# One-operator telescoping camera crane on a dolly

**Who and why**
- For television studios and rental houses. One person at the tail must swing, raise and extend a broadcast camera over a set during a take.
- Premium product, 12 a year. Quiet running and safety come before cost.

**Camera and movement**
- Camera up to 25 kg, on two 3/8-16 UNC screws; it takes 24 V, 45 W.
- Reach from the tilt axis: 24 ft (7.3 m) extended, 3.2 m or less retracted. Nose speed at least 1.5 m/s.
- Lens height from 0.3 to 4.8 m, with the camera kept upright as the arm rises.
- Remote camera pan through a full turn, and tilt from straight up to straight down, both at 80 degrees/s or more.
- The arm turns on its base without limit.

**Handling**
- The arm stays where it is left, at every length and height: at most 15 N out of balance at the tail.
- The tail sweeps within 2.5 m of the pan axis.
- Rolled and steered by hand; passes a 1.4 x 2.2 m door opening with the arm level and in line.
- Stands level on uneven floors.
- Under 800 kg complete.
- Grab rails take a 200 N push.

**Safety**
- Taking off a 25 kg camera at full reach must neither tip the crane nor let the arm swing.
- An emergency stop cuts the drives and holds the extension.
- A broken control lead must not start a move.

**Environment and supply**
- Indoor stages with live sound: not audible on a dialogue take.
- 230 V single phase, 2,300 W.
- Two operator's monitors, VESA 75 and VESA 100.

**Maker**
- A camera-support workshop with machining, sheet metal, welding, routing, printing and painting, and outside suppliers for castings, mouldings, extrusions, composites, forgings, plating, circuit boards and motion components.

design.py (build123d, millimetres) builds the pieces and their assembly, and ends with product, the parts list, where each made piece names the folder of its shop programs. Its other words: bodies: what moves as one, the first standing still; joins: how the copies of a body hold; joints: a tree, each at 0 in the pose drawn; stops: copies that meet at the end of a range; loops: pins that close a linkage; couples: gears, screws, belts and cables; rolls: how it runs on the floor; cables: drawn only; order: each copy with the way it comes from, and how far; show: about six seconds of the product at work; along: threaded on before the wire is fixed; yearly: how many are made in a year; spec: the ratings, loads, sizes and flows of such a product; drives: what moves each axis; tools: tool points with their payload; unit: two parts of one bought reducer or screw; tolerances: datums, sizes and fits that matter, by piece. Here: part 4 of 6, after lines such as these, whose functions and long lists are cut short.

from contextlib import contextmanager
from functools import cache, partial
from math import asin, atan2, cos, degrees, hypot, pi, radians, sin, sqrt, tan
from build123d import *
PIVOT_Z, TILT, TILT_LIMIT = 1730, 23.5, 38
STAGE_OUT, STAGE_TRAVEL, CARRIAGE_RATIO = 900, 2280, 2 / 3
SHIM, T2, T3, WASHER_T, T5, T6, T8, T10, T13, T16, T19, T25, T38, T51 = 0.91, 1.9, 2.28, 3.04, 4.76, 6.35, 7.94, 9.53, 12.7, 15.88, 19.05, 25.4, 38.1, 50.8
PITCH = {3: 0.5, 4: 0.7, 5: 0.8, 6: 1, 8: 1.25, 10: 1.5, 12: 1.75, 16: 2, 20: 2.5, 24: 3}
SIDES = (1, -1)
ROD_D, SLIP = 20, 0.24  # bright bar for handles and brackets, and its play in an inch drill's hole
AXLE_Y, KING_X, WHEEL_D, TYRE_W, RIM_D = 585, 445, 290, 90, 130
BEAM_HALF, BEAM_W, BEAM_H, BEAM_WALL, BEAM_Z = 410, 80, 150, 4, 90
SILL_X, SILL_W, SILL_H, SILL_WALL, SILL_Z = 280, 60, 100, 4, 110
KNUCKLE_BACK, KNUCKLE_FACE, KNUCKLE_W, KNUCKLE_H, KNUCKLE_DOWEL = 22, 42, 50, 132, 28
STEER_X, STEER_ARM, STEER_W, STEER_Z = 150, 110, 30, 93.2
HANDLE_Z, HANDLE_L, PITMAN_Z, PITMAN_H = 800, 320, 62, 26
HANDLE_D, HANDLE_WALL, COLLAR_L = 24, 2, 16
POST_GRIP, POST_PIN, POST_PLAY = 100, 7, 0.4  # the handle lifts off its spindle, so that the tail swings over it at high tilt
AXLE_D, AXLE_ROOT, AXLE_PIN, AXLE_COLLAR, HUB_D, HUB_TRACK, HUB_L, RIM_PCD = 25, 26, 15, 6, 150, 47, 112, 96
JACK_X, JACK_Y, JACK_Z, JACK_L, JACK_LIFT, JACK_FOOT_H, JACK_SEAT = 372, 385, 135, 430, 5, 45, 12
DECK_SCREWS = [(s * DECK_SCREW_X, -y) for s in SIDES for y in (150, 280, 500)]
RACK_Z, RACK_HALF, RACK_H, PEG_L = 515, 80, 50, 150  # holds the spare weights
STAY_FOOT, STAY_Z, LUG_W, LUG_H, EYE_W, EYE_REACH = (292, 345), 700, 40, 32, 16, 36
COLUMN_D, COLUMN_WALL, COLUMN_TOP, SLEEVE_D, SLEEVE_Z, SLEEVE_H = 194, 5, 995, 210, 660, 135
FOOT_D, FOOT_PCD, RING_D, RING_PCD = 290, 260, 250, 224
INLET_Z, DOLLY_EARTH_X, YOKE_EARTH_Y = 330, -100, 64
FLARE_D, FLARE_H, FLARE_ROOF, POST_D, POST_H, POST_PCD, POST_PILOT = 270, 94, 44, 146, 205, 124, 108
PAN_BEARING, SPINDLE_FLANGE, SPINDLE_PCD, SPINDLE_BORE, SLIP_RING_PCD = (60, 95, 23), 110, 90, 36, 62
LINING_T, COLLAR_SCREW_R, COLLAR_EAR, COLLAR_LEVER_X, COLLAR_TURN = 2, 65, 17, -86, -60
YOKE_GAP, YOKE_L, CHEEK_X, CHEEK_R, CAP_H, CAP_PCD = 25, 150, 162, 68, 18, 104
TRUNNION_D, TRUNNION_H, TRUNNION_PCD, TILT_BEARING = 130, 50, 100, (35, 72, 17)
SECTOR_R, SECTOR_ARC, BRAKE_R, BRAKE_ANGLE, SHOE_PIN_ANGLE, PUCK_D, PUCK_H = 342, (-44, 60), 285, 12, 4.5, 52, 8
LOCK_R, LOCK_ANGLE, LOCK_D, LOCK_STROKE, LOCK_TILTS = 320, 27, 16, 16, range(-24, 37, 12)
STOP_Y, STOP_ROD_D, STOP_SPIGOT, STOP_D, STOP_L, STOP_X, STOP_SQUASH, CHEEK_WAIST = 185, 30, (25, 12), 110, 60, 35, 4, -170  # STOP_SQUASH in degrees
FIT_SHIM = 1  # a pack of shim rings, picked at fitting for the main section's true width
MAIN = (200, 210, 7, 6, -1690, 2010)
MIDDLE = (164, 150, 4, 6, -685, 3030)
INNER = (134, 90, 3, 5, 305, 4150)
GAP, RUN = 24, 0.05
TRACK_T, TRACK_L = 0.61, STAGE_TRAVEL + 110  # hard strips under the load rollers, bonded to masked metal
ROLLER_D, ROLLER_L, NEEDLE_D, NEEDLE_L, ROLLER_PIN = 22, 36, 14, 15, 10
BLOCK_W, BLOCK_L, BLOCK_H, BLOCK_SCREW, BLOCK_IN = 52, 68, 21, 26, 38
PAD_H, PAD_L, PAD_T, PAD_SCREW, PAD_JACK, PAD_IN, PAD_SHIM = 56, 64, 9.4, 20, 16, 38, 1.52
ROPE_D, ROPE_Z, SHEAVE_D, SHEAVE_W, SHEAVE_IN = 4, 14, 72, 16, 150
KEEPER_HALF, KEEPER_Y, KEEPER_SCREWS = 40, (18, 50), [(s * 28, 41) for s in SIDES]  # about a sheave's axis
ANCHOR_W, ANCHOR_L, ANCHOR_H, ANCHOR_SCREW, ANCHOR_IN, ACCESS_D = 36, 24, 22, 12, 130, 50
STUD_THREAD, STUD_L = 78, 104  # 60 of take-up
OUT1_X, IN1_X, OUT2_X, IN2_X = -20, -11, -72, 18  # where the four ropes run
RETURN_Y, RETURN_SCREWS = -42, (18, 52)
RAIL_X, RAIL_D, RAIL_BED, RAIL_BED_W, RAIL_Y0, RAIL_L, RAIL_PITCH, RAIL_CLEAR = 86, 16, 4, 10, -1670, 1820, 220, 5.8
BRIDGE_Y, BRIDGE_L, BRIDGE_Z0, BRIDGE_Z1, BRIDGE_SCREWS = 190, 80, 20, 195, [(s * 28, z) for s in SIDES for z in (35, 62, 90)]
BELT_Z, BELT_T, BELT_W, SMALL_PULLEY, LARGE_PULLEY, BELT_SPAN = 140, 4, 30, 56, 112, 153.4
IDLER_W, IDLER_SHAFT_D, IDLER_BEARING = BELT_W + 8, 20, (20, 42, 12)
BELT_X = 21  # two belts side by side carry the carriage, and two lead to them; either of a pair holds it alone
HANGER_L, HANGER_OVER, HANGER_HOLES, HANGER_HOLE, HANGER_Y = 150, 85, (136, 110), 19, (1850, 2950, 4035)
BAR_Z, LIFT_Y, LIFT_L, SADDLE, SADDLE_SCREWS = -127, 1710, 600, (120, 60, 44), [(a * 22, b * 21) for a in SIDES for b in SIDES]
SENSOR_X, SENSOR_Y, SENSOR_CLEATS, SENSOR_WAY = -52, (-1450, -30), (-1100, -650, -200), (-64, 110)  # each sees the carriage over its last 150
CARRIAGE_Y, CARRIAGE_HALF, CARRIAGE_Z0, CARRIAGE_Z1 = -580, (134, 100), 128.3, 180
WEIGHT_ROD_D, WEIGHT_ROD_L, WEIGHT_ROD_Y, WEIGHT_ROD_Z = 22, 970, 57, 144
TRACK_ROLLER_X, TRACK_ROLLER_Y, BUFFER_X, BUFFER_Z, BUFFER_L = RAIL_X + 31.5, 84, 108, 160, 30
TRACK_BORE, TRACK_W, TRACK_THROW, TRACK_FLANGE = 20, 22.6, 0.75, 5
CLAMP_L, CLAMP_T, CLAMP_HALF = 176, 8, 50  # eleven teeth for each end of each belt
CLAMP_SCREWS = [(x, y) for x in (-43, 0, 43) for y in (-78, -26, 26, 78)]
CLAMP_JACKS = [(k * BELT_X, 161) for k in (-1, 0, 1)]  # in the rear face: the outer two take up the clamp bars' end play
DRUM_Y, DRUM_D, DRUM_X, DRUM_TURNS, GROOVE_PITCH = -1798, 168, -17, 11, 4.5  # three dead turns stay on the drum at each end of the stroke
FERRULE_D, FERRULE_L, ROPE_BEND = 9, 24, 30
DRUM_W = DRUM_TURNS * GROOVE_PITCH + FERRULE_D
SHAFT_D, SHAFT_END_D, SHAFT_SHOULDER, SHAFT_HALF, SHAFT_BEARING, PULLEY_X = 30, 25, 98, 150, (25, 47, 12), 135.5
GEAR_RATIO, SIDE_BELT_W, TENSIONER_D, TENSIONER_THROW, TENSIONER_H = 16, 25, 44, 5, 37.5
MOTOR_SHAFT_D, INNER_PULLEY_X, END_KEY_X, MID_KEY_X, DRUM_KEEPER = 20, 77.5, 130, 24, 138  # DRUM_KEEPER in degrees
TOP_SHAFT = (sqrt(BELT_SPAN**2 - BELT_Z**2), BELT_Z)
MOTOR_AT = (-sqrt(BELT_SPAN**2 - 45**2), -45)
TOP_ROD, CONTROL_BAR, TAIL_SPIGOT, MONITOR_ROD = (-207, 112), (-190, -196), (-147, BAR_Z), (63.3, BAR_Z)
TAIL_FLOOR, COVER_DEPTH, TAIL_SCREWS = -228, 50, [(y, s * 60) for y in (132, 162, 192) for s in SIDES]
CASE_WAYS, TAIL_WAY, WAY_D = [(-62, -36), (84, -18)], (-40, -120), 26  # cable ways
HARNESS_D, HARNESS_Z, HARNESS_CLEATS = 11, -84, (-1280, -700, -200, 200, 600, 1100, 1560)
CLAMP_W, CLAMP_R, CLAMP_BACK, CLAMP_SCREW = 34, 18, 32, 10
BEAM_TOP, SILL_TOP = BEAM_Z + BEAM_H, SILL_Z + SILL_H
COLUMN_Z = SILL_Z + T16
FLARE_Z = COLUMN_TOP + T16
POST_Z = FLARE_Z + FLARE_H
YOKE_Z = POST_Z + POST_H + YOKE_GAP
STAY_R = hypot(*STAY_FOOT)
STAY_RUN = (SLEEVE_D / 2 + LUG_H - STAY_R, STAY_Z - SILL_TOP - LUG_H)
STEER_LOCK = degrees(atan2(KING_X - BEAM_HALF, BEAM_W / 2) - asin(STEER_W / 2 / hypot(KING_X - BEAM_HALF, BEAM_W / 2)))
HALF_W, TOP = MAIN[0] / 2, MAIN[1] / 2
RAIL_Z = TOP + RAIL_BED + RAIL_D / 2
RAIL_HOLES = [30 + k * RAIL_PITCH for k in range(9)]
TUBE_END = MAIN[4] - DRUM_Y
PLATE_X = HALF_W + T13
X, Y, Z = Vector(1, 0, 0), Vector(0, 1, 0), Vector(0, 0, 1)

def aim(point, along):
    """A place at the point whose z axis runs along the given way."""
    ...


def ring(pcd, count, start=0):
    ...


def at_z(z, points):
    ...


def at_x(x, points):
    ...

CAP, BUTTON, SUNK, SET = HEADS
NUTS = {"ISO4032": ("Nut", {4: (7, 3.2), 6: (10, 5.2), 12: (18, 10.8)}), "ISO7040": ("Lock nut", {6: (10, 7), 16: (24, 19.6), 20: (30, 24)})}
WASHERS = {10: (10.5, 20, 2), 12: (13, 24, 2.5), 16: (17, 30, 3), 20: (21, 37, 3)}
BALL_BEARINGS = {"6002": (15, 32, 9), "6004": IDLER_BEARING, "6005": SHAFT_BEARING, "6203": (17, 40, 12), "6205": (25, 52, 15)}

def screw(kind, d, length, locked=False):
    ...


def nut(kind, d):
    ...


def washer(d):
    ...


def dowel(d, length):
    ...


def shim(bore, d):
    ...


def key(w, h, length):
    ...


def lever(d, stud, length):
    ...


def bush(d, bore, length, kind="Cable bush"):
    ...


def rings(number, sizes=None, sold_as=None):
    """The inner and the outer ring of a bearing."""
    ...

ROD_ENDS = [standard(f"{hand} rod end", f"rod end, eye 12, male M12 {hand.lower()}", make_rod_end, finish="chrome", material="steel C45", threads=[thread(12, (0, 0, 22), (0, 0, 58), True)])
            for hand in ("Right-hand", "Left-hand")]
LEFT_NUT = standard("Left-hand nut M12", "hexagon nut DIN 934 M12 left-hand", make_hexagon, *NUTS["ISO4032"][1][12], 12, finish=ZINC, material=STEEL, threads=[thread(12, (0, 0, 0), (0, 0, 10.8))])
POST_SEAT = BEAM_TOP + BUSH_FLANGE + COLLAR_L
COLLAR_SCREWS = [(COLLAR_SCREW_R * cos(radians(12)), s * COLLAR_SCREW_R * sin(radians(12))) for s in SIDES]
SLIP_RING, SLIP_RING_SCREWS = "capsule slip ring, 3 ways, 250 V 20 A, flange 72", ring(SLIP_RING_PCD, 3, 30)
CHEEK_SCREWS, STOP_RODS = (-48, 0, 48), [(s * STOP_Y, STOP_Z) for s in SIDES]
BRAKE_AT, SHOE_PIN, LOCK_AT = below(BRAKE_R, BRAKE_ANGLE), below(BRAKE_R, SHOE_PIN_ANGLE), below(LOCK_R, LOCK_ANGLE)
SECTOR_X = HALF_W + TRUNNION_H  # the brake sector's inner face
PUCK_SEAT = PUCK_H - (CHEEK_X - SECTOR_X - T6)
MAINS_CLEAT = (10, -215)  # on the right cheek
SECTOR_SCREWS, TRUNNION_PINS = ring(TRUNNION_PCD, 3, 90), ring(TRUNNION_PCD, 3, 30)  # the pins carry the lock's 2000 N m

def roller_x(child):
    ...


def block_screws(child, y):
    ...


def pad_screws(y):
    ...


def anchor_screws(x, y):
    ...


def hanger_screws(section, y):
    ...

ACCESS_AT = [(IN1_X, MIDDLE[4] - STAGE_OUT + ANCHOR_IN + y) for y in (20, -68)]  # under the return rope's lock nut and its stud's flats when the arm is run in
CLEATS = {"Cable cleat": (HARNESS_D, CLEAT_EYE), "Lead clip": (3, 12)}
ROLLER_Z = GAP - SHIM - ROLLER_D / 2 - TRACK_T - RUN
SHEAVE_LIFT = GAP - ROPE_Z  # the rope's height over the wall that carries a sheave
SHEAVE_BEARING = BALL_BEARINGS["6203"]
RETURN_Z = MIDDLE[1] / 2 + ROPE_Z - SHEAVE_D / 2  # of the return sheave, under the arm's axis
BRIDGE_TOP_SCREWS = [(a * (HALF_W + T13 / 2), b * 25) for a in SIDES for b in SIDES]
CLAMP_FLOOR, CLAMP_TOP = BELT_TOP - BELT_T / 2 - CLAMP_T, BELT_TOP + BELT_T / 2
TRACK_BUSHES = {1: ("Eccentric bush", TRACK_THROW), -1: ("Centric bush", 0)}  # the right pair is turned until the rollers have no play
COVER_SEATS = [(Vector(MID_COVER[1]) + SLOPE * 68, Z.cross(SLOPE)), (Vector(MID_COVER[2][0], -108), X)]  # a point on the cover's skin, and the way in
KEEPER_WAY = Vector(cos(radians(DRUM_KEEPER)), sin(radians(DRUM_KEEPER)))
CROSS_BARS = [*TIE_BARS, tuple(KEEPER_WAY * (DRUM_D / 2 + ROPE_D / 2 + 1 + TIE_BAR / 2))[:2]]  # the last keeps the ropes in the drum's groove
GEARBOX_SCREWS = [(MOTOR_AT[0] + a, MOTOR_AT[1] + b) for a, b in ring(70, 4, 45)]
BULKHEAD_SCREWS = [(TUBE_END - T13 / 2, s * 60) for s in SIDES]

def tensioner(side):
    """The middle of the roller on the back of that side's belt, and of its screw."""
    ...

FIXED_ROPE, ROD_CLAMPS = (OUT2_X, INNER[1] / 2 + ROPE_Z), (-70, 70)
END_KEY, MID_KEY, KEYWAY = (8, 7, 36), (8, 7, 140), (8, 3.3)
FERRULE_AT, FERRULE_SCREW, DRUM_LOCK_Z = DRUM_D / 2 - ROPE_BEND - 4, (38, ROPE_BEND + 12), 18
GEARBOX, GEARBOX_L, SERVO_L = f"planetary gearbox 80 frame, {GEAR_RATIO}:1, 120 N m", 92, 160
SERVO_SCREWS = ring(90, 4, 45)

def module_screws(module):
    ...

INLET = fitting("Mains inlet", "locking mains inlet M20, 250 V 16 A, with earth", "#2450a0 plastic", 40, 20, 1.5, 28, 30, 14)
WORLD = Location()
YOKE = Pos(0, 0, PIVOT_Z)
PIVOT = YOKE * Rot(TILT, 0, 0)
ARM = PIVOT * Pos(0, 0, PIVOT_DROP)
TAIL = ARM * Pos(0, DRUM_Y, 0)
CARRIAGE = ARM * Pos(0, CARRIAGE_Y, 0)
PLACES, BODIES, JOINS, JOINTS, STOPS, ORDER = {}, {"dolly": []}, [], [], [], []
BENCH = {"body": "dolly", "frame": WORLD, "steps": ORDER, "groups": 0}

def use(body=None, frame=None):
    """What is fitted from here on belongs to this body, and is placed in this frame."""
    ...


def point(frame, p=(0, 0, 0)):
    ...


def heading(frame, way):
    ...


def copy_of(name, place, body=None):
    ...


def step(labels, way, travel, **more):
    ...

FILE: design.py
def route(labels, *moves):
    """A step whose way has corners: the moves lead from its place outward."""
    BENCH["steps"].append({"put": labels, "path": [[round(v * Vector(m).length, 3) for v in heading(BENCH["frame"], m)] for m in moves]})


def put(name, place=WORLD, way=None, travel=60, on=None, by="press", **more):
    """Fits one copy, which comes from that way; on: the copies that it is joined to."""
    label, = step([copy_of(name, place)], way, travel, **more)
    JOINS.extend([label, other, by] for other in ([on] if isinstance(on, str) else on or []))
    return label


def put_unit(place, way, travel, *parts):
    """Fits the parts (name, body, the copy it sits on, how) of one bought unit in one step."""
    labels = step([copy_of(name, place, body) for name, body, *_ in parts], way, travel)
    JOINS.extend([label, *part[2:]] for label, part in zip(labels, parts) if len(part) > 2)
    return labels


def screws(kind, d, length, points, along, locked=False):
    """Screws whose heads bear at the points."""
    return step([copy_of(screw(kind, d, length, locked), aim(p, -Vector(along))) for p in points], -Vector(along), length + 2)


def flange_screws(d, length, points, along):
    """Cap screws round the column, which are brought in from the side."""
    for p in points:
        route([copy_of(screw(CAP, d, length), aim(p, -along))], -along * (length + 2), Vector(p[0], p[1], 0) * 0.6)


@contextmanager
def aside(name, way, travel):
    """Builds a group on the bench, and then fits it from that way."""
    BENCH["groups"] += 1
    name, outer, frame = f"{name} {BENCH['groups']}", BENCH["steps"], BENCH["frame"]
    outer.append({"group": name, "steps": []})
    BENCH["steps"] = outer[-1]["steps"]
    yield
    BENCH.update(steps=outer, frame=frame)
    step([f"@{name}"], way, travel)


def joint(name, kind, on, moves, frame, axis=Z, **more):
    JOINTS.append({"name": name, "type": kind, "on": on, "moves": moves, "at": point(frame), "axis": heading(frame, axis), **more})


def spins(name, on, place, **more):
    """A wheel, shaft or rotor that turns all round about the z axis of its place."""
    joint(name, "hinge", on, name, BENCH["frame"] * place, **more)
    return name


def panel_fitting(parts, place, wall):
    """A socket, switch or gland through a wall, with its nut behind."""
    out = Plane(place).z_dir
    label = put(parts[0], place, out, 45)
    put(parts[1], place * Pos(0, 0, -wall - 3), -out, 25)
    return label


def fit_frame():
    beams = {-1: put("Rear beam", Pos(0, -AXLE_Y, BEAM_Z + BEAM_H / 2))}
    sills = {s: put("Sill", Pos(s * SILL_X, 0, SILL_Z + SILL_H / 2) * Rot(0, 0, 90 - 90 * s), Y, 30, beams[-1], "weld") for s in SIDES}  # MIG fillets throughout
    beams[1] = put("Front beam", Pos(0, AXLE_Y, BEAM_Z + BEAM_H / 2), Y, 30, list(sills.values()), "weld")
    put("Column plate", Pos(0, 0, SILL_Z - T16), -Z, 30, list(sills.values()), "weld")
    put("Lock lug", Pos(STEER_X, STEER_ARM - AXLE_Y, STEER_Z), Y, 30, beams[-1], "weld")
    for a in SIDES:
        for b in SIDES:
            for z, way in ((BEAM_TOP, Z), (BEAM_Z - T13, -Z)):
                put("Fork plate", Pos(a * KING_X, b * AXLE_Y, z) * Rot(0, 0, 90 - 90 * a), way, 30, beams[b], "weld")
            put("Jack bracket", Pos(a * JACK_X, b * JACK_Y, JACK_Z) * Rot(0, 0, 90 - 90 * a), a * X, 30, sills[a], "weld")
            put("Stay lug", stay_plane(a, b) * Pos(STAY_R, SILL_TOP + LUG_H, -T13 / 2), Z, 30, sills[a], "weld")
    return beams[1]


def stay_plane(a, b):
    """x outward from the column, y upward."""
    return Rot(0, 0, degrees(atan2(b * STAY_FOOT[1], a * STAY_FOOT[0]))) * Rot(90, 0, 0)


def fit_corner(a, b):
    corner = ("front " if b > 0 else "rear ") + ("right" if a > 0 else "left")
    body, frame = corner + " knuckle" if b > 0 else "dolly", Pos(a * KING_X, b * AXLE_Y, 0) * Rot(0, 0, 90 - 90 * a)
    use(body, frame)
    if b > 0:
        joint(body, "hinge", "dolly", body, frame * Pos(0, 0, WHEEL_D / 2))
    with aside("knuckle", X, 120):
        knuckle = put("Knuckle", Pos(0, 0, STEER_Z + T13))
        pin = put(dowel(8, 24), Pos(KNUCKLE_DOWEL, 0, STEER_Z + 1), -Z, 20, knuckle)
        arm = put("Steering arm", Pos(0, 0, STEER_Z) if a * b < 0 else Pos(0, 0, STEER_Z + T13) * Rot(180, 0, 0), -Z, 20, pin)
        put("Flanged bush", aim((0, 0, STEER_Z), -Z), -Z, 30, [knuckle, arm])
        put("Flanged bush", Pos(0, 0, STEER_Z + T13 + KNUCKLE_H), Z, 30, knuckle)
        axle = put("Stub axle", aim((KNUCKLE_FACE, 0, WHEEL_D / 2), X), X, 30, knuckle)
        put(dowel(6, KNUCKLE_W), aim((KNUCKLE_FACE - AXLE_PIN, -KNUCKLE_W / 2, WHEEL_D / 2), Y), Y, 55, [knuckle, axle])
    use("dolly")
    put("Front kingpin" if b > 0 else "Rear kingpin", Pos(0, 0, BEAM_TOP + T13), Z, 210)
    put(washer(16), aim((0, 0, BEAM_Z - T13), -Z), -Z, 35)
    put(nut("ISO7040", 16), aim((0, 0, BEAM_Z - T13 - 3), -Z), -Z, 30)
    use(frame=frame * aim((KNUCKLE_FACE + AXLE_COLLAR, 0, WHEEL_D / 2), X))
    wheel, (inner, outer), width = spins(corner + " wheel", body, Pos(0, 0, HUB_L / 2)), rings("6205"), BALL_BEARINGS["6205"][2]
    with aside("hub", Z, 150):
        use(wheel)
        hub = put("Wheel hub")
        put_unit(WORLD, -Z, 20, (inner, body), (outer, wheel, hub, "press"))
        use(body)
        put("Hub spacer", Pos(0, 0, width), Z, 100)
        put_unit(Pos(0, 0, HUB_L - width), Z, 20, (inner, body), (outer, wheel, hub, "press"))
    put(washer(20), Pos(0, 0, HUB_L), Z, 35)
    put(nut("ISO7040", 20), Pos(0, 0, HUB_L + 3), Z, 30)
    use(wheel)
    tyre, _ = put_unit(Pos(0, 0, HUB_TRACK), Z, 100, ("Tyre", wheel), ("Rim", wheel))
    screws(CAP, 8, 20, at_z(HUB_TRACK + 8, ring(RIM_PCD, 4, 45)), -Z)
    return [wheel, tyre]


def fit_steering(beam):
    post_at, bar_z = Pos(STEER_X, AXLE_Y, 0), STEER_Z - 0.25 - T10
    use("dolly", post_at)
    put("Flanged bush", Pos(0, 0, BEAM_TOP), Z, 30, beam)
    put("Flanged bush", aim((0, 0, BEAM_Z), -Z), -Z, 30, beam)
    use("steering post")
    joint("steering", "hinge", "dolly", "steering post", post_at * Pos(0, 0, WHEEL_D / 2), range=[-STEER_LOCK, STEER_LOCK])
    with aside("steering spindle", Z, 200):
        spindle = put("Steering spindle", Pos(0, 0, PITMAN_Z))
        seat = put("Post collar", Pos(0, 0, POST_SEAT - COLLAR_L), -Z, 210)
        screws(SET, 8, 10, [(ROD_D / 2 + 10, 0, POST_SEAT - COLLAR_L / 2)], -X)
        put(dowel(6, HANDLE_D), aim((HANDLE_D / 2, 0, POST_SEAT + POST_PIN), -X), X, 35, spindle)
    pitman = put("Pitman arm", Pos(0, 0, PITMAN_Z), -Z, 35)
    put(dowel(6, 40), aim((0, 20, PITMAN_Z + 10), -Y), Y, 45, [pitman, spindle])
    use("steering handle")
    with aside("handle", Z, POST_GRIP + 10):
        post = put("Steering post", Pos(0, 0, POST_SEAT) * Rot(0, 0, 90))
        handle = put("Steering handle", Pos(0, 0, HANDLE_Z), Z, 20, post, "weld")
        for s in SIDES:
            put("Handle plug", aim((s * HANDLE_L / 2, 0, HANDLE_Z), s * X), s * X, 15, handle)
    joint("handle lift", "slide", "steering post", "steering handle", post_at * Pos(0, 0, POST_SEAT + POST_GRIP / 2), range=[0, POST_GRIP + 10], comes_out=True)
    STOPS.append({"joint": "handle lift", "at": 0, "between": [post, seat]})
    for b in SIDES:
        y = b * (AXLE_Y - STEER_ARM)
        use("tie bar" if b > 0 else "dolly", WORLD)
        put("Tie bar", Pos(0, y, bar_z), -b * Y, 40)
        for x, body in ((KING_X, "front right knuckle"), (-KING_X, "front left knuckle"), (STEER_X, "steering post")):
            use(body if b > 0 else "dolly")
            down = b < 0 or x != STEER_X
            put("Shoulder screw", aim((x, y, STEER_Z if down else bar_z - 0.25), -Z if down else Z), -Z if down else Z, 25)
    joint("tie bar", "hinge", "steering post", "tie bar", Pos(STEER_X, AXLE_Y - STEER_ARM, bar_z + T10 / 2))


def fit_jacks_and_deck():
    head_z = JACK_SEAT + JACK_L - 24
    ends = [360 / PITCH[24] * travel for travel in (JACK_Z + T51 - JACK_LIFT - head_z, JACK_Z - JACK_LIFT - JACK_FOOT_H)]
    for k, (a, b) in enumerate([(a, b) for a in SIDES for b in SIDES], 1):
        use(jack := f"jack {k}", Pos(a * JACK_X, b * JACK_Y, JACK_LIFT))
        with aside("jack", Z, 200):
            rod = put("Jack screw", Pos(0, 0, JACK_SEAT))
            head = put("Jack head", Pos(0, 0, head_z), Z, 30, rod, "glue")  # thread locker, here and in the foot
        foot = put("Jack foot", WORLD, -Z, 40, rod, "glue")
        joint(jack, "screw", "dolly", jack, Pos(a * JACK_X, b * JACK_Y, JACK_Z + T51 / 2), pitch=PITCH[24], range=ends)
        STOPS.extend({"joint": jack, "at": at, "between": [piece, f"Jack bracket-{k}"]} for at, piece in zip(ends, (head, foot)))
    use("dolly", WORLD)
    put("Deck", Pos(0, 0, SILL_TOP), Z, 80)
    screws(BUTTON, 4, 12, at_z(SILL_TOP + T6, DECK_SCREWS), -Z, locked=True)


def fit_column():
    use("dolly", WORLD)
    with aside("column", Z, 120):
        tube_ = put("Column tube", Pos(0, 0, COLUMN_Z))
        band = put("Stay sleeve", Pos(0, 0, SLEEVE_Z), Z, 350, tube_, "weld")
        put("Column foot", Pos(0, 0, SILL_Z), -Z, 20, tube_, "weld")
        put("Column ring", Pos(0, 0, COLUMN_TOP), Z, 20, tube_, "weld")
        rack = put("Weight rack", Pos(0, COLUMN_D / 2, RACK_Z), Y, 20, tube_, "weld")
        for s in SIDES:
            put("Rack peg", aim((s * WEIGHT_ROD_Y, COLUMN_D / 2, RACK_Z), Y), Y, 20, rack, "weld")
        for a in SIDES:
            for b in SIDES:
                put("Stay lug", stay_plane(a, b) * Pos(SLEEVE_D / 2 + LUG_H, STAY_Z, -T13 / 2) * Rot(0, 0, -90), Vector(a * STAY_FOOT[0], b * STAY_FOOT[1], 0), 20, band, "weld")
    flange_screws(12, 30, at_z(COLUMN_Z, ring(FOOT_PCD, 8, 22.5)), -Z)
    put(INLET[0], aim((-COLUMN_D / 2, 0, INLET_Z), -X), -X, 30)
    fit_earth(aim((DOLLY_EARTH_X, 0, SILL_Z - T16), -Z) * Rot(0, 0, 90), 10)


def fit_stays():
    for a in SIDES:
        for b in SIDES:
            side, run = -a * b, Vector(*STAY_RUN, 0)
            use(frame=stay_plane(a, b) * Pos(STAY_R, SILL_TOP + LUG_H, side * (T13 + EYE_W) / 2))
            along = lambda at, way: Plane(at, x_dir=Z, z_dir=way).location
            with aside("stay", side * Z, 25):
                put("Stay", along(run.normalized() * EYE_REACH, run))
                for eye, way, end, jam in zip(((0, 0, 0), run), (run, -run), ROD_ENDS, (nut("ISO4032", 12), LEFT_NUT)):
                    with aside("rod end", -way, 25):
                        put(end, along(eye, way))
                        put(jam, along(eye, way) * Pos(0, 0, EYE_REACH - NUTS["ISO4032"][1][12][1]), way, 35)
            screws(CAP, 12, 30, [(0, 0, side * EYE_W / 2), (run.X, run.Y, side * EYE_W / 2)], -side * Z)


def fit_collar(place, travel):
    """A collar on a 20 mm rod, from the way of its z; its screw lies toward its x."""
    frame = Plane(place)
    put("Post collar", place, frame.z_dir, travel)
    screws(SET, 8, 10, [frame.from_local_coords((ROD_D / 2 + 10, 0, COLLAR_L / 2))], -frame.x_dir)


def fit_pan():
    use("dolly", WORLD)
    inner, outer = rings("32012", PAN_BEARING, "taper roller bearing 32012, 60 x 95 x 23, greased")
    with aside("pan bearing", Z, 60):
        housing = put("Pan housing", Pos(0, 0, POST_Z) * Rot(0, 0, COLLAR_TURN))
        cones = [put_unit(Pos(0, 0, z), way, 30, (inner, "yoke"), (outer, "dolly", housing, "press"))[0] for z, way in ((POST_Z + POST_H - PAN_BEARING[2], Z), (POST_Z - 4, -Z))]
        use("yoke")
        spindle = put("Pan spindle", Pos(0, 0, YOKE_Z), Z, 270, cones)
        put("Spindle nut", aim((0, 0, POST_Z - 4), -Z), -Z, 25)
        use("dolly")
        put("Flared collar", Pos(0, 0, FLARE_Z), -Z, 110)
        screws(CAP, 8, 60, at_z(POST_Z - FLARE_ROOF, ring(POST_PCD, 6)), Z)
    flange_screws(10, 35, at_z(COLUMN_TOP, ring(RING_PCD, 6, 30)), Z)
    use(frame=Pos(0, 0, POST_Z + POST_H) * Rot(0, 0, COLLAR_TURN))
    with aside("pan brake", Z, 40):
        band = put("Pan brake collar")
        lining = put("Pan brake lining", WORLD, Z, 20, band, "glue")
    screws(CAP, 8, 30, at_z(T16, COLLAR_SCREWS), -Z)
    put(lever(8, 32, 78), aim((COLLAR_LEVER_X, -COLLAR_EAR, T16 / 2), -Y), -Y, 35)
    use("yoke", Pos(0, 0, YOKE_Z + T25))
    put("Yoke base", Pos(0, 0, -T25), Z, 30)
    screws(CAP, 10, 35, at_z(-10.4, ring(SPINDLE_PCD, 6)), -Z)
    put_unit(WORLD, Z, 80, ("Slip ring case", "yoke"), ("Slip ring rotor", spins("slip ring rotor", "yoke", Pos(0, 0, -30))))
    screws(CAP, 4, 12, at_z(4, SLIP_RING_SCREWS), -Z)
    fit_earth(Pos(0, YOKE_EARTH_Y, 0), 10)
    joint("arm pan", "hinge", "dolly", "yoke", Pos(0, 0, POST_Z + POST_H / 2), holds_by=[lining, spindle])


def outward(side, x, y=0, z=0):
    """A place on one side of the arm: its z runs outward, its y upward."""
    return Plane((side * x, y, z), x_dir=side * Y, z_dir=side * X).location


def fit_brake_and_lock(cheek):
    """The lever draws the shoe toward the left cheek, and squeezes the sector between two pucks; the plunger locks it for a camera change."""
    use("yoke", YOKE)
    face, outside = PUCK_H - PUCK_SEAT - SECTOR_X, -CHEEK_X - T25
    with aside("brake shoe", -Z, 90):
        shoe = put("Brake shoe", Pos(face, *BRAKE_AT))
        put("Brake puck", aim((-SECTOR_X, *BRAKE_AT), X), -X, 10, shoe, "glue")
    put(dowel(12, 80), aim((face + T16, *SHOE_PIN), -X), -X, 85, cheek)  # its outer end keeps the lever from swinging up
    put(washer(12), aim((outside, *BRAKE_AT), -X), -X, 10)
    put(lever(12, 63, 150), outward(-1, WASHERS[12][2] - outside, *BRAKE_AT), -X, 70)
    place = aim((outside, *LOCK_AT), -X)
    unit = put_unit(place, -X, 30, ("Lock plunger", "yoke"), ("Lock pin", "tilt lock"))
    joint("tilt lock", "slide", "yoke", "tilt lock", YOKE * place, -Z, range=[0, LOCK_STROKE], after={"arm tilt": LOCK_TILTS[-2] - TILT})
    STOPS.extend({"joint": "tilt lock", "at": at, "between": unit} for at in (0, LOCK_STROKE))

def fit_stops(section):
    use("yoke", YOKE)
    for b, (y, z) in zip(SIDES, STOP_RODS):
        with aside("stop rod", -X, 20):
            rod = put("Stop rod", aim((0, y, z), X))
            buffers = [put("Stop buffer", outward(s, STOP_X, y, z), s * X, 145, rod) for s in SIDES]
            for s in SIDES:
                put(shim(25, 31), outward(s, CHEEK_X - FIT_SHIM, y, z), s * X, 15)
        STOPS.append({"joint": "arm tilt", "at": -b * TILT_LIMIT - TILT, "between": [section, buffers[0]]})
    screws(CAP, 10, 35, at_x(CHEEK_X + T25, STOP_RODS), -X, locked=True)


def fit_trunnion(side, section):
    use("main section", PIVOT * outward(side, HALF_W))
    with aside("trunnion", Z, 15):
        trunnion = put("Trunnion")
        for p in at_z(-6.5, TRUNNION_PINS):
            put(dowel(12, 24), Pos(*p), -Z, 20, [trunnion, section])
    screws(CAP, 6, 30, at_z(TRUNNION_H - 26.5, ring(TRUNNION_PCD, 6)), -Z, locked=True)
    if side < 0:
        pins = [put(dowel(12, 24), Pos(*p), Z, 20, trunnion) for p in at_z(TRUNNION_H + T6 - 24, TRUNNION_PINS)]
        disc = put("Tilt sector", Pos(0, 0, TRUNNION_H), Z, 35, pins)
    else:
        disc = put("Tilt encoder", Pos(0, 0, TRUNNION_H), Z, 35)
    screws(BUTTON, 6, 16, at_z(TRUNNION_H + (T6 if side < 0 else 6), SECTOR_SCREWS), -Z, locked=True)
    return disc


def fit_cheek(side, name):
    inner, outer = rings("6207", TILT_BEARING, "ball bearing 6207-2RS, 35 x 72 x 17")
    use("yoke", YOKE)
    with aside("cheek", side * X, 30):
        cheek = put(name, Pos(side * CHEEK_X, 0, 0))
        put_unit(outward(side, CHEEK_X), -side * X, 25, (inner, "main section"), (outer, "yoke", cheek, "press"))
        if side < 0:
            facing = put("Brake puck", outward(-1, SECTOR_X + T6, *BRAKE_AT), X, 15, cheek, "glue")
        else:
            facing = put("Tilt code ring", aim((CHEEK_X, 0, 0), -X), -X, 10, cheek, "glue")
            fit_cleat(Plane((CHEEK_X, *MAINS_CLEAT), x_dir=Z, z_dir=-X))
    put("Pivot cap", outward(side, CHEEK_X + T25), side * X, 10)
    screws(CAP, 6, 25, at_x(side * (CHEEK_X + T25 + CAP_H - 8), ring(CAP_PCD, 4, 45)), -side * X)
    return cheek, facing


def fit_arm():
    """The sections are nested and the cheeks fitted on trestles; then the arm is lowered onto the yoke's base."""
    use("main section", WORLD)
    with aside("arm", Z, 60):
        section = fit_sections()
        _, sector = (fit_trunnion(s, section) for s in SIDES)
        fit_cheek(1, "Right cheek")
        fit_stops(section)
        cheek, puck = fit_cheek(-1, "Left cheek")
        screws(CAP, 10, 35, at_x(-CHEEK_X - T25, STOP_RODS), X, locked=True)
        fit_brake_and_lock(cheek)
    feet = [(s * (CHEEK_X + T25 / 2), y) for s in SIDES for y in CHEEK_SCREWS]
    step([copy_of(washer(10), aim(p, -Z)) for p in at_z(YOKE_Z, feet)], -Z, 10)
    screws(CAP, 10, 50, at_z(YOKE_Z - WASHERS[10][2], feet), Z)
    joint("arm tilt", "hinge", "yoke", "main section", PIVOT, X, range=[-TILT_LIMIT - TILT, TILT_LIMIT - TILT], holds_by=[puck, sector])


def fit_roller(name, body, place, loaded):
    """A block on its shim, with a steel load roller on two needle bearings, or with a tyred guide roller."""
    use(body)
    up, count = Plane(place).z_dir, len(PLACES.get("Roller pin", [])) + 1
    way, travel = (up, 15) if name == "Heel block" else (Y, 80)
    put("Roller shim" if loaded else "Guide shim", place, way, travel)
    place = place * Pos(0, 0, SHIM if loaded else T2)
    axle = place * aim((0, 0, ROLLER_Z), X)
    roller = spins(f"roller {count}", body, axle)
    with aside("roller block", way, travel):
        block_ = put(name, place)
        use(roller)
        if loaded:
            with aside("roller", up, 30):
                shell = put("Roller", axle)
                for s in SIDES:
                    put("Needle bearing", axle * Pos(0, 0, 1.5 if s > 0 else -1.5 - NEEDLE_L), s * X, 20, shell)
        else:
            put("Guide roller", axle, up, 30)
        use(body)
        put("Roller pin", axle, X, 55, block_)


def fit_sheave(name, body, place, way, travel):
    """A rope sheave on its pin, and its keeper; place lies on the wall that carries them, with its y toward the rope's bight."""
    wall, centre, (inner, outer) = Plane(place), place * Pos(0, 0, SHEAVE_LIFT), rings("6203")
    up = wall.z_dir
    spins(name, body, centre)
    with aside("sheave", way, travel):
        use(name)
        sheave = put("Sheave", centre)
        put_unit(centre * Pos(0, 0, -SHEAVE_BEARING[2] / 2), up, 20, (inner, body), (outer, name, sheave, "press"))
        use(body)
        pin = put("Sheave pin", place, up, 25)
        put("Sheave spacer", place, -up, 10, pin)
    put("Rope keeper", place, way, travel)


def fit_stud(place, half):
    """A rope's stud through a wall, drawn up by a lock nut, and jammed by a plain one."""
    way = Plane(place).z_dir
    with aside("rope stud", way, 60):
        put("Rope stud", place)
        put(nut("ISO4032", 6), place * Pos(0, 0, half), -way, 65)
    put(nut("ISO7040", 6), place * aim((0, 0, -half), -Z), -way, 38)


def fit_anchor(section, x, y, face, inside, rope, way, travel):
    up = -face if inside else face
    skin = Vector(x, y, face.Z * section[1] / 2)
    seat = skin + up * section[3] * inside
    with aside("anchor", way, travel):
        put("Inside anchor" if inside else "Outside anchor", aim(seat, up))
        fit_stud(aim(seat + up * ROPE_Z, rope), ANCHOR_L / 2)
    screws(SUNK if inside else CAP, 5, 16, at_z(skin.Z + (0 if inside else face.Z * (ANCHOR_H - 11)), anchor_screws(x, y)), -face)


def fit_heel(section, body):
    w, h, *_, rear, _ = section
    for s in SIDES:
        for a in SIDES:
            fit_roller("Heel block", body, aim((a * roller_x(section), rear + BLOCK_IN, s * h / 2), s * Z), s > 0)
        screws(CAP, 5, 16 if s > 0 else 18, at_z(s * (h / 2 + (SHIM if s > 0 else T2) + BLOCK_H - 11), block_screws(section, rear + BLOCK_IN)), -s * Z)
        for name, lift in (("Pad shim", 0), ("Heel pad", PAD_SHIM)):
            put(name, aim((s * (w / 2 + lift), rear + PAD_IN, 0), s * X), s * X, 15)
        screws(CAP, 3, 10, at_x(s * (w / 2 + PAD_SHIM + 5), pad_screws(rear + PAD_IN)), -s * X, locked=True)


def fit_tracks(section, label, parent=None, child=None):
    """Bonds strips under a section for its parent's mouth rollers, and inside its top for its child's heel rollers."""
    middle = STAGE_TRAVEL / 2 - STAGE_OUT
    for a in SIDES:
        if parent:
            put("Roller track", aim((a * roller_x(section), parent[5] - BLOCK_IN - middle, -section[1] / 2), -Z), -Z, 10, label, "glue")
        if child:
            put("Roller track", aim((a * roller_x(child), child[4] + BLOCK_IN + middle, section[1] / 2 - section[3]), -Z), -Y, TRACK_L + 150, label, "glue")


def fit_mouth(section, child, body, rope_x):
    """Fitted while the bore is still open: the child goes in from the rear."""
    w, h, side, wall, _, front = section
    x, y = rope_x + SHEAVE_D / 2, front - SHEAVE_IN
    fit_sheave(body + " sheave", body, Plane((x, y, h / 2 - wall), x_dir=-X, z_dir=-Z).location, Y, SHEAVE_IN + 50)
    screws(SUNK, 8, 25, [(x, y, h / 2)], -Z, locked=True)
    screws(SUNK, 5, 16, [(x + a, y + b, h / 2) for a, b in KEEPER_SCREWS], -Z)
    for s in SIDES:
        for a in SIDES:
            fit_roller("Mouth block", body, aim((a * roller_x(child), front - BLOCK_IN, s * (h / 2 - wall)), -s * Z), s < 0)
        screws(SUNK, 5, 16, at_z(s * h / 2, block_screws(child, front - BLOCK_IN)), -s * Z)
        back, jack = child[0] / 2 + RUN + PAD_T, 8 if side > 5 else 5
        put("Mouth pad", aim((s * back, front - PAD_IN, 0), -s * X), Y, 80)
        screws(SET, 5, jack, [(s * (back + jack), front - PAD_IN, b * PAD_JACK) for b in SIDES], -s * X, locked=True)
        screws(SUNK, 4, 16 if side > 5 else 12, at_x(s * w / 2, pad_screws(front - PAD_IN)), -s * X)


def fit_sections():
    use("main section", ARM)
    section = put("Main section")
    fit_tracks(MAIN, section, child=MIDDLE)
    for p in at_z(-TOP, ACCESS_AT):
        put("Access plug", aim(p, -Z), -Z, 10, section)
    fit_anchor(MAIN, IN2_X, MAIN[5] - ANCHOR_IN, -Z, True, -Y, Y, ANCHOR_IN + STUD_L + 10)
    fit_mouth(MAIN, MIDDLE, "main section", OUT1_X)
    use("middle section")
    with aside("middle section", -Y, INNER[5] - MAIN[4] + 20):
        fit_tracks(MIDDLE, put("Middle section"), MAIN, INNER)
        fit_mouth(MIDDLE, INNER, "middle section", OUT2_X)
        fit_anchor(MIDDLE, OUT1_X + SHEAVE_D, MIDDLE[4] + ANCHOR_IN, Z, False, Y, Z, 15)
        fit_anchor(MIDDLE, IN1_X, MIDDLE[4] + ANCHOR_IN, -Z, False, -Y, -Z, 15)
        use("inner section")
        with aside("inner section", -Y, INNER[5] - MIDDLE[4] + 20):
            fit_tracks(INNER, put("Inner section"), MIDDLE)
            fit_anchor(INNER, IN2_X, INNER[4] + ANCHOR_IN, -Z, True, -Y, -Y, ANCHOR_IN + 50)
            fit_heel(INNER, "inner section")
            fit_anchor(INNER, OUT2_X + SHEAVE_D, INNER[4] + ANCHOR_IN, Z, False, Y, Z, 15)
        use("middle section")
        with aside("return sheave", -Y, 80):
            x, y = IN2_X + SHEAVE_LIFT, MIDDLE[4] + RETURN_Y
            put("Return bracket", Pos(x, MIDDLE[4], MIDDLE[3] - MIDDLE[1] / 2))
            fit_sheave("return sheave", "middle section", Plane((x, y, -RETURN_Z), x_dir=-Z, z_dir=-X).location, -X, 20)
            screws(SUNK, 8, 25, [(x + T13, y, -RETURN_Z)], -X, locked=True)
            screws(SUNK, 5, 25, [(x + T13, y - b, a - RETURN_Z) for a, b in KEEPER_SCREWS], -X)
        screws(SUNK, 5, 16, [(IN2_X + 16, MIDDLE[4] + y, -MIDDLE[1] / 2) for y in RETURN_SCREWS], Z)
        fit_heel(MIDDLE, "middle section")
    for (w, h, *_), body, y in zip((MAIN, MIDDLE, INNER), ("main section", "middle section", "inner section"), HANGER_Y):
        use(body)
        root = HANGER_L - HANGER_OVER - w / 2
        hanger = put("Cable hanger", Pos(root, y, h / 2), Z, 15)
        for x in HANGER_HOLES:
            put(bush(HANGER_HOLE, HARNESS_D + 0.1, 10, "Split strain relief"), Pos(root - x, y, h / 2 + T10), Z, 15, hanger)
        screws(CAP, 5, 16, at_z(h / 2 + T10, hanger_screws((w,), y)), -Z)
    joint("telescope", "slide", "main section", "middle section", ARM * Pos(0, MAIN[5], 0), Y, range=[-STAGE_OUT, STAGE_TRAVEL - STAGE_OUT])
    joint("second stage", "slide", "middle section", "inner section", ARM * Pos(0, MIDDLE[5], 0), Y, range=[-STAGE_OUT, STAGE_TRAVEL - STAGE_OUT])
    return section


def fit_cleat(place, name="Cable cleat"):
    put(name, place.location, place.z_dir, 15)
    screws(BUTTON, 4, 8, [place.from_local_coords((CLEATS[name][1], 0, 3))], -place.z_dir)


def fit_carriage():
    use("main section", ARM)
    for s in SIDES:
        put("Rail bed", Pos(s * RAIL_X, RAIL_Y0 + RAIL_L / 2, TOP) * Rot(0, 0, 90 - 90 * s), Z, 15)
        put("Rail", Pos(s * RAIL_X, RAIL_Y0, RAIL_Z), Z, 15)
        screws(CAP, 5, 18, [(s * RAIL_X, RAIL_Y0 + y, RAIL_Z + 0.5) for y in RAIL_HOLES], -Z)
    for y in SENSOR_Y:
        put("Limit sensor", Pos(SENSOR_X, y, TOP), Z, 15)
        screws(CAP, 4, 12, [(SENSOR_X, y + s * 14, TOP + 7) for s in SIDES], -Z)
    for y in SENSOR_CLEATS:
        fit_cleat(Plane((SENSOR_X - CLEATS["Lead clip"][1], y, TOP)), "Lead clip")
    use("carriage", CARRIAGE)
    with aside("carriage", Y, RAIL_Y0 + RAIL_L - CARRIAGE_Y + 150):
        put("Carriage block")
        for a in SIDES:
            put("Belt clamp", Pos(a * BELT_X, 0, CLAMP_FLOOR), Z, 30)
            for b in SIDES:
                name, throw = TRACK_BUSHES[a]
                at = Pos(a * TRACK_ROLLER_X, b * TRACK_ROLLER_Y - throw, RAIL_Z)
                roller = spins(f"track roller {len(PLACES.get('Track roller', [])) + 1}", "carriage", at)
                put_unit(at, -Z, 15, ("Track roller hub", "carriage"), ("Track roller", roller))
                put(name, at * Pos(0, 0, -TRACK_W / 2), -Z, 30)
                screws(CAP, 12, 45, [(a * TRACK_ROLLER_X, b * TRACK_ROLLER_Y, RAIL_Z - TRACK_W / 2 - TRACK_FLANGE)], Z, locked=True)
                put("Buffer", aim((a * BUFFER_X, b * CARRIAGE_HALF[1], BUFFER_Z), b * Y), b * Y, 15)
    joint("carriage", "slide", "main section", "carriage", CARRIAGE * Pos(0, 0, RAIL_Z), Y, range=[-CARRIAGE_RATIO * (STAGE_TRAVEL - STAGE_OUT), CARRIAGE_RATIO * STAGE_OUT])
    use("main section", ARM * Pos(0, BRIDGE_Y, 0))
    (inner, outer), seat = rings("6004"), IDLER_W / 2 - IDLER_BEARING[2]
    put("Bridge side", Pos(HALF_W, 0, 0), X, 15)
    screws(CAP, 6, 20, at_x(PLATE_X, BRIDGE_SCREWS), -X)
    with aside("idlers", -X, 30):
        put("Idler shaft", aim((0, 0, BELT_Z), X))
        put("Idler ring", aim((IDLER_W / 2 - BELT_X, 0, BELT_Z), X), X, 120)
        for k, s in enumerate(SIDES, 1):
            centre = outward(s, BELT_X, 0, BELT_Z)
            with aside("idler", s * X, 120):
                use(body := spins(f"idler {k}", "main section", aim((s * BELT_X, 0, BELT_Z), X)))
                idler = put("Idler", centre)
                use("main section")
                put_unit(centre * Pos(0, 0, seat), s * X, 15, (inner, "main section"), (outer, body, idler, "press"))
                put("Idler spacer", centre * Pos(0, 0, -seat), -s * X, 35)
                put_unit(centre * Pos(0, 0, -IDLER_W / 2), -s * X, 15, (inner, "main section"), (outer, body, idler, "press"))
            put("Idler sleeve", centre * Pos(0, 0, IDLER_W / 2), s * X, 100)
    put("Bridge side", Pos(-PLATE_X, 0, 0), -X, 20)
    screws(CAP, 6, 20, at_x(-PLATE_X, BRIDGE_SCREWS), X)
    screws(CAP, 6, 50, [(s * (HALF_W + T13 / 2), BRIDGE_L / 2, BELT_Z) for s in SIDES], -Y, locked=True)
    put("Bridge top", Pos(0, 0, BRIDGE_Z1), Z, 15)
    screws(CAP, 5, 16, at_z(BRIDGE_Z1 + T13 - 5.5, BRIDGE_TOP_SCREWS), -Z)


def fit_shaft(body, at, *wheels):
    """A cross shaft with its long key, its wheels (name, x) and its bearings."""
    centre, (inner, outer), over_key = outward(1, 0, *at), rings("6005"), at[1] + SHAFT_D / 2 + 3
    key_at = lambda floor, z: centre * Plane((0, floor, z), x_dir=Z, z_dir=Y).location
    use(spins(body, "main section", centre))
    with aside("cross shaft", -X, 60):
        shaft = put("Cross shaft", centre)
        put(key(*MID_KEY), key_at(SHAFT_D / 2 - 4, MID_KEY_X), Z, 10)
        for name, x in wheels:
            put(name, centre * Pos(0, 0, x), X, SHAFT_HALF + 35 - x)
            d, length, x = (8, 16, x + DRUM_LOCK_Z) if name == "Rope drum" else (6, 6, x)
            screws(SET, d, length, [(x, at[0], over_key + length)], -Z, locked=True)
            BENCH["steps"][-1]["travel"] = 75
        for s in SIDES if body == "drum" else []:
            face = DRUM_X + s * DRUM_W / 2
            put("Rope ferrule", aim((face - s * FERRULE_D / 2, FERRULE_AT, s * ROPE_BEND), Y), s * X, 12)
            put("End washer", aim((face, FERRULE_SCREW[0], s * FERRULE_SCREW[1]), s * X), s * X, 10)
            screws(CAP, 6, 16, [(face + s * WASHER_T, FERRULE_SCREW[0], s * FERRULE_SCREW[1])], -s * X, locked=True)
        for s, plate in zip(SIDES, ("Right tail plate-1", "Left tail plate-1")):
            put(shim(25, 31), outward(s, SHAFT_SHOULDER - FIT_SHIM, *at), s * X, 60)
            put_unit(outward(s, SHAFT_SHOULDER, *at), s * X, 60, (inner, body, shaft, "press"), (outer, "main section", plate, "glue"))
    return key_at


def fit_pulley(name, body, side, at, key_at=None):
    use(body)
    if key_at:
        route([copy_of(key(*END_KEY), key_at(SHAFT_END_D / 2 - 4, side * END_KEY_X))], Z * 4.2, side * X * 45)
    label = put(name, outward(side, PULLEY_X, *at), side * X, 50)
    put("End washer", outward(side, SHAFT_HALF + 0.5, *at), side * X, 10)
    screws(CAP, 6, 16, [(side * (SHAFT_HALF + 0.5 + WASHER_T), *at)], -side * X, locked=True)
    return label


def fit_belt(name, x, start, toward, how="wound"):  # a side belt is slid on together with its pulleys
    use("main section")
    return put(name, Plane((x, *start), x_dir=(0, toward[0] - start[0], toward[1] - start[1]), z_dir=X).location, in_place=how)


def fit_tensioner(belt_side, x, way):
    """It stands on a tail plate's face at x."""
    roller, screw_at = (Vector(x, *p) for p in tensioner(belt_side))
    place, name = Plane(roller, x_dir=screw_at - roller, z_dir=way).location, f"tensioner {len(PLACES.get('Tensioner hub', [])) + 1}"
    use("main section")
    put_unit(place, way, 45, ("Tensioner hub", "main section"), ("Tensioner roller", spins(name, "main section", place * Pos(0, 0, 22))))
    screws(CAP, 8, 50, [screw_at + way * TENSIONER_H], -way, locked=True)


def fit_drive():
    use("main section", TAIL)
    plate = put("Right tail plate", Pos(HALF_W, 0, 0), X, 20)
    screws(CAP, 6, 20, at_x(PLATE_X, TAIL_SCREWS), -X)
    put(bush(WAY_D, 22, 12), aim((HALF_W, *TAIL_WAY), -X), -X, 15, plate)
    with aside("bulkhead", -Y, STUD_L + 10):
        bulkhead = put("Bulkhead", Pos(0, TUBE_END, 0))
        put(bush(11, 9.4, 6), aim((SENSOR_WAY[0], TUBE_END - T13, SENSOR_WAY[1]), -Y), -Y, 10, bulkhead)
        fit_stud(aim((FIXED_ROPE[0], TUBE_END - T13 / 2, FIXED_ROPE[1]), Y), T13 / 2)
        for x in ROD_CLAMPS:
            put("Bar clamp", Pos(x, *MONITOR_ROD), -Y, 10)
            screws(CAP, 5, 25, [(x, TUBE_END, BAR_Z + s * CLAMP_SCREW) for s in SIDES], -Y)
    for (y, z), way in zip(CROSS_BARS, [*[way for _, way in COVER_SEATS], KEEPER_WAY]):
        put("Cover bar", aim((0, y, z), (0, -way.X, -way.Y)), -X, 20)
    screws(CAP, 6, 25, at_x(PLATE_X, BULKHEAD_SCREWS + CROSS_BARS), -X)
    drum_keys = fit_shaft("drum", (0, 0), ("Rope drum", DRUM_X), ("Inner large pulley", INNER_PULLEY_X))
    top_keys = fit_shaft("top shaft", TOP_SHAFT, ("Carriage pulley", -BELT_X), ("Carriage pulley", BELT_X), ("Inner small pulley", INNER_PULLEY_X))
    third = ["Inner large pulley-1", "Inner small pulley-1", fit_belt("Side belt", INNER_PULLEY_X, (0, 0), TOP_SHAFT)]
    fit_tensioner(-1, HALF_W, -X)
    flange_ = outward(1, HALF_W, *MOTOR_AT)
    spins("gearbox output", "main section", flange_)
    spins("servo rotor", "main section", flange_ * Pos(0, 0, -GEARBOX_L))
    with aside("gearmotor", -X, 60):
        put_unit(flange_, None, 0, ("Gearbox case", "main section"), ("Gearbox output", "gearbox output"), ("Gearbox input", "servo rotor"))
        put_unit(flange_ * Pos(0, 0, -GEARBOX_L), -X, 40, ("Servo case", "main section"), ("Servo rotor", "servo rotor"))  # keyed in the gearbox's input
        screws(CAP, 5, 20, [(HALF_W - GEARBOX_L - 8, MOTOR_AT[0] + a, MOTOR_AT[1] + b) for a, b in SERVO_SCREWS], X)
    screws(CAP, 6, 16, at_x(PLATE_X - 6.7, GEARBOX_SCREWS), -X)
    put("Left tail plate", Pos(-HALF_W, 0, 0), -X, 70)
    screws(CAP, 6, 20, at_x(-PLATE_X, TAIL_SCREWS), X)
    screws(CAP, 6, 25, at_x(-PLATE_X, BULKHEAD_SCREWS + CROSS_BARS), X)
    first = [fit_pulley("Large pulley", "drum", 1, (0, 0), drum_keys), fit_pulley("Motor pulley", "gearbox output", 1, MOTOR_AT), fit_belt("Side belt", PULLEY_X, (0, 0), MOTOR_AT)]
    second = [fit_pulley("Large pulley", "drum", -1, (0, 0), drum_keys), fit_pulley("Small pulley", "top shaft", -1, TOP_SHAFT, top_keys), fit_belt("Side belt", -PULLEY_X, (0, 0), TOP_SHAFT)]
    for s in SIDES:
        fit_tensioner(s, s * PLATE_X, s * X)
    put_unit(outward(1, PLATE_X, *TOP_SHAFT), X, 45, ("Stroke encoder case", "main section"), ("Stroke encoder hub", "top shaft"))
    screws(CAP, 4, 12, [(PLATE_X + 3, TOP_SHAFT[0] - 36, TOP_SHAFT[1])], -X, locked=True)
    use("top shaft")
    put("End washer", outward(1, SHAFT_HALF + 0.5, *TOP_SHAFT), X, 10)
    screws(CAP, 6, 16, [(SHAFT_HALF + 0.5 + WASHER_T, *TOP_SHAFT)], -X, locked=True)
    for s in SIDES:
        fit_belt("Carriage belt", s * BELT_X, TOP_SHAFT, (BRIDGE_Y - DRUM_Y, BELT_Z), "threaded")
    use("carriage", CARRIAGE)
    put("Belt cover", Pos(0, 0, CLAMP_TOP), Z, 15)
    screws(SUNK, 5, 20, at_z(CLAMP_TOP + T10, CLAMP_SCREWS), -Z, locked=True)
    for x, z in CLAMP_JACKS:
        length = 16 if x else 12
        screws(BUTTON, 4, length, [(x, -CLAMP_L / 2 - length, z)], Y, locked=True)
    return first, second, third


def fit_module(name, place, length=10):
    up = Plane(place).z_dir
    put(name, place, up, 20)
    screws(CAP, 4, length, [(place * Pos(0, y, 2)).position for y in module_screws(name)], -up, locked=True)


def fit_earth(place, length=6):
    """A tag on bare metal; its lead leaves toward -y of the place."""
    up = Plane(place).z_dir
    put("Earth tag", place, up, 10)
    screws(CAP, 4, length, [(place * Pos(0, 0, 1.5)).position], -up, locked=True)
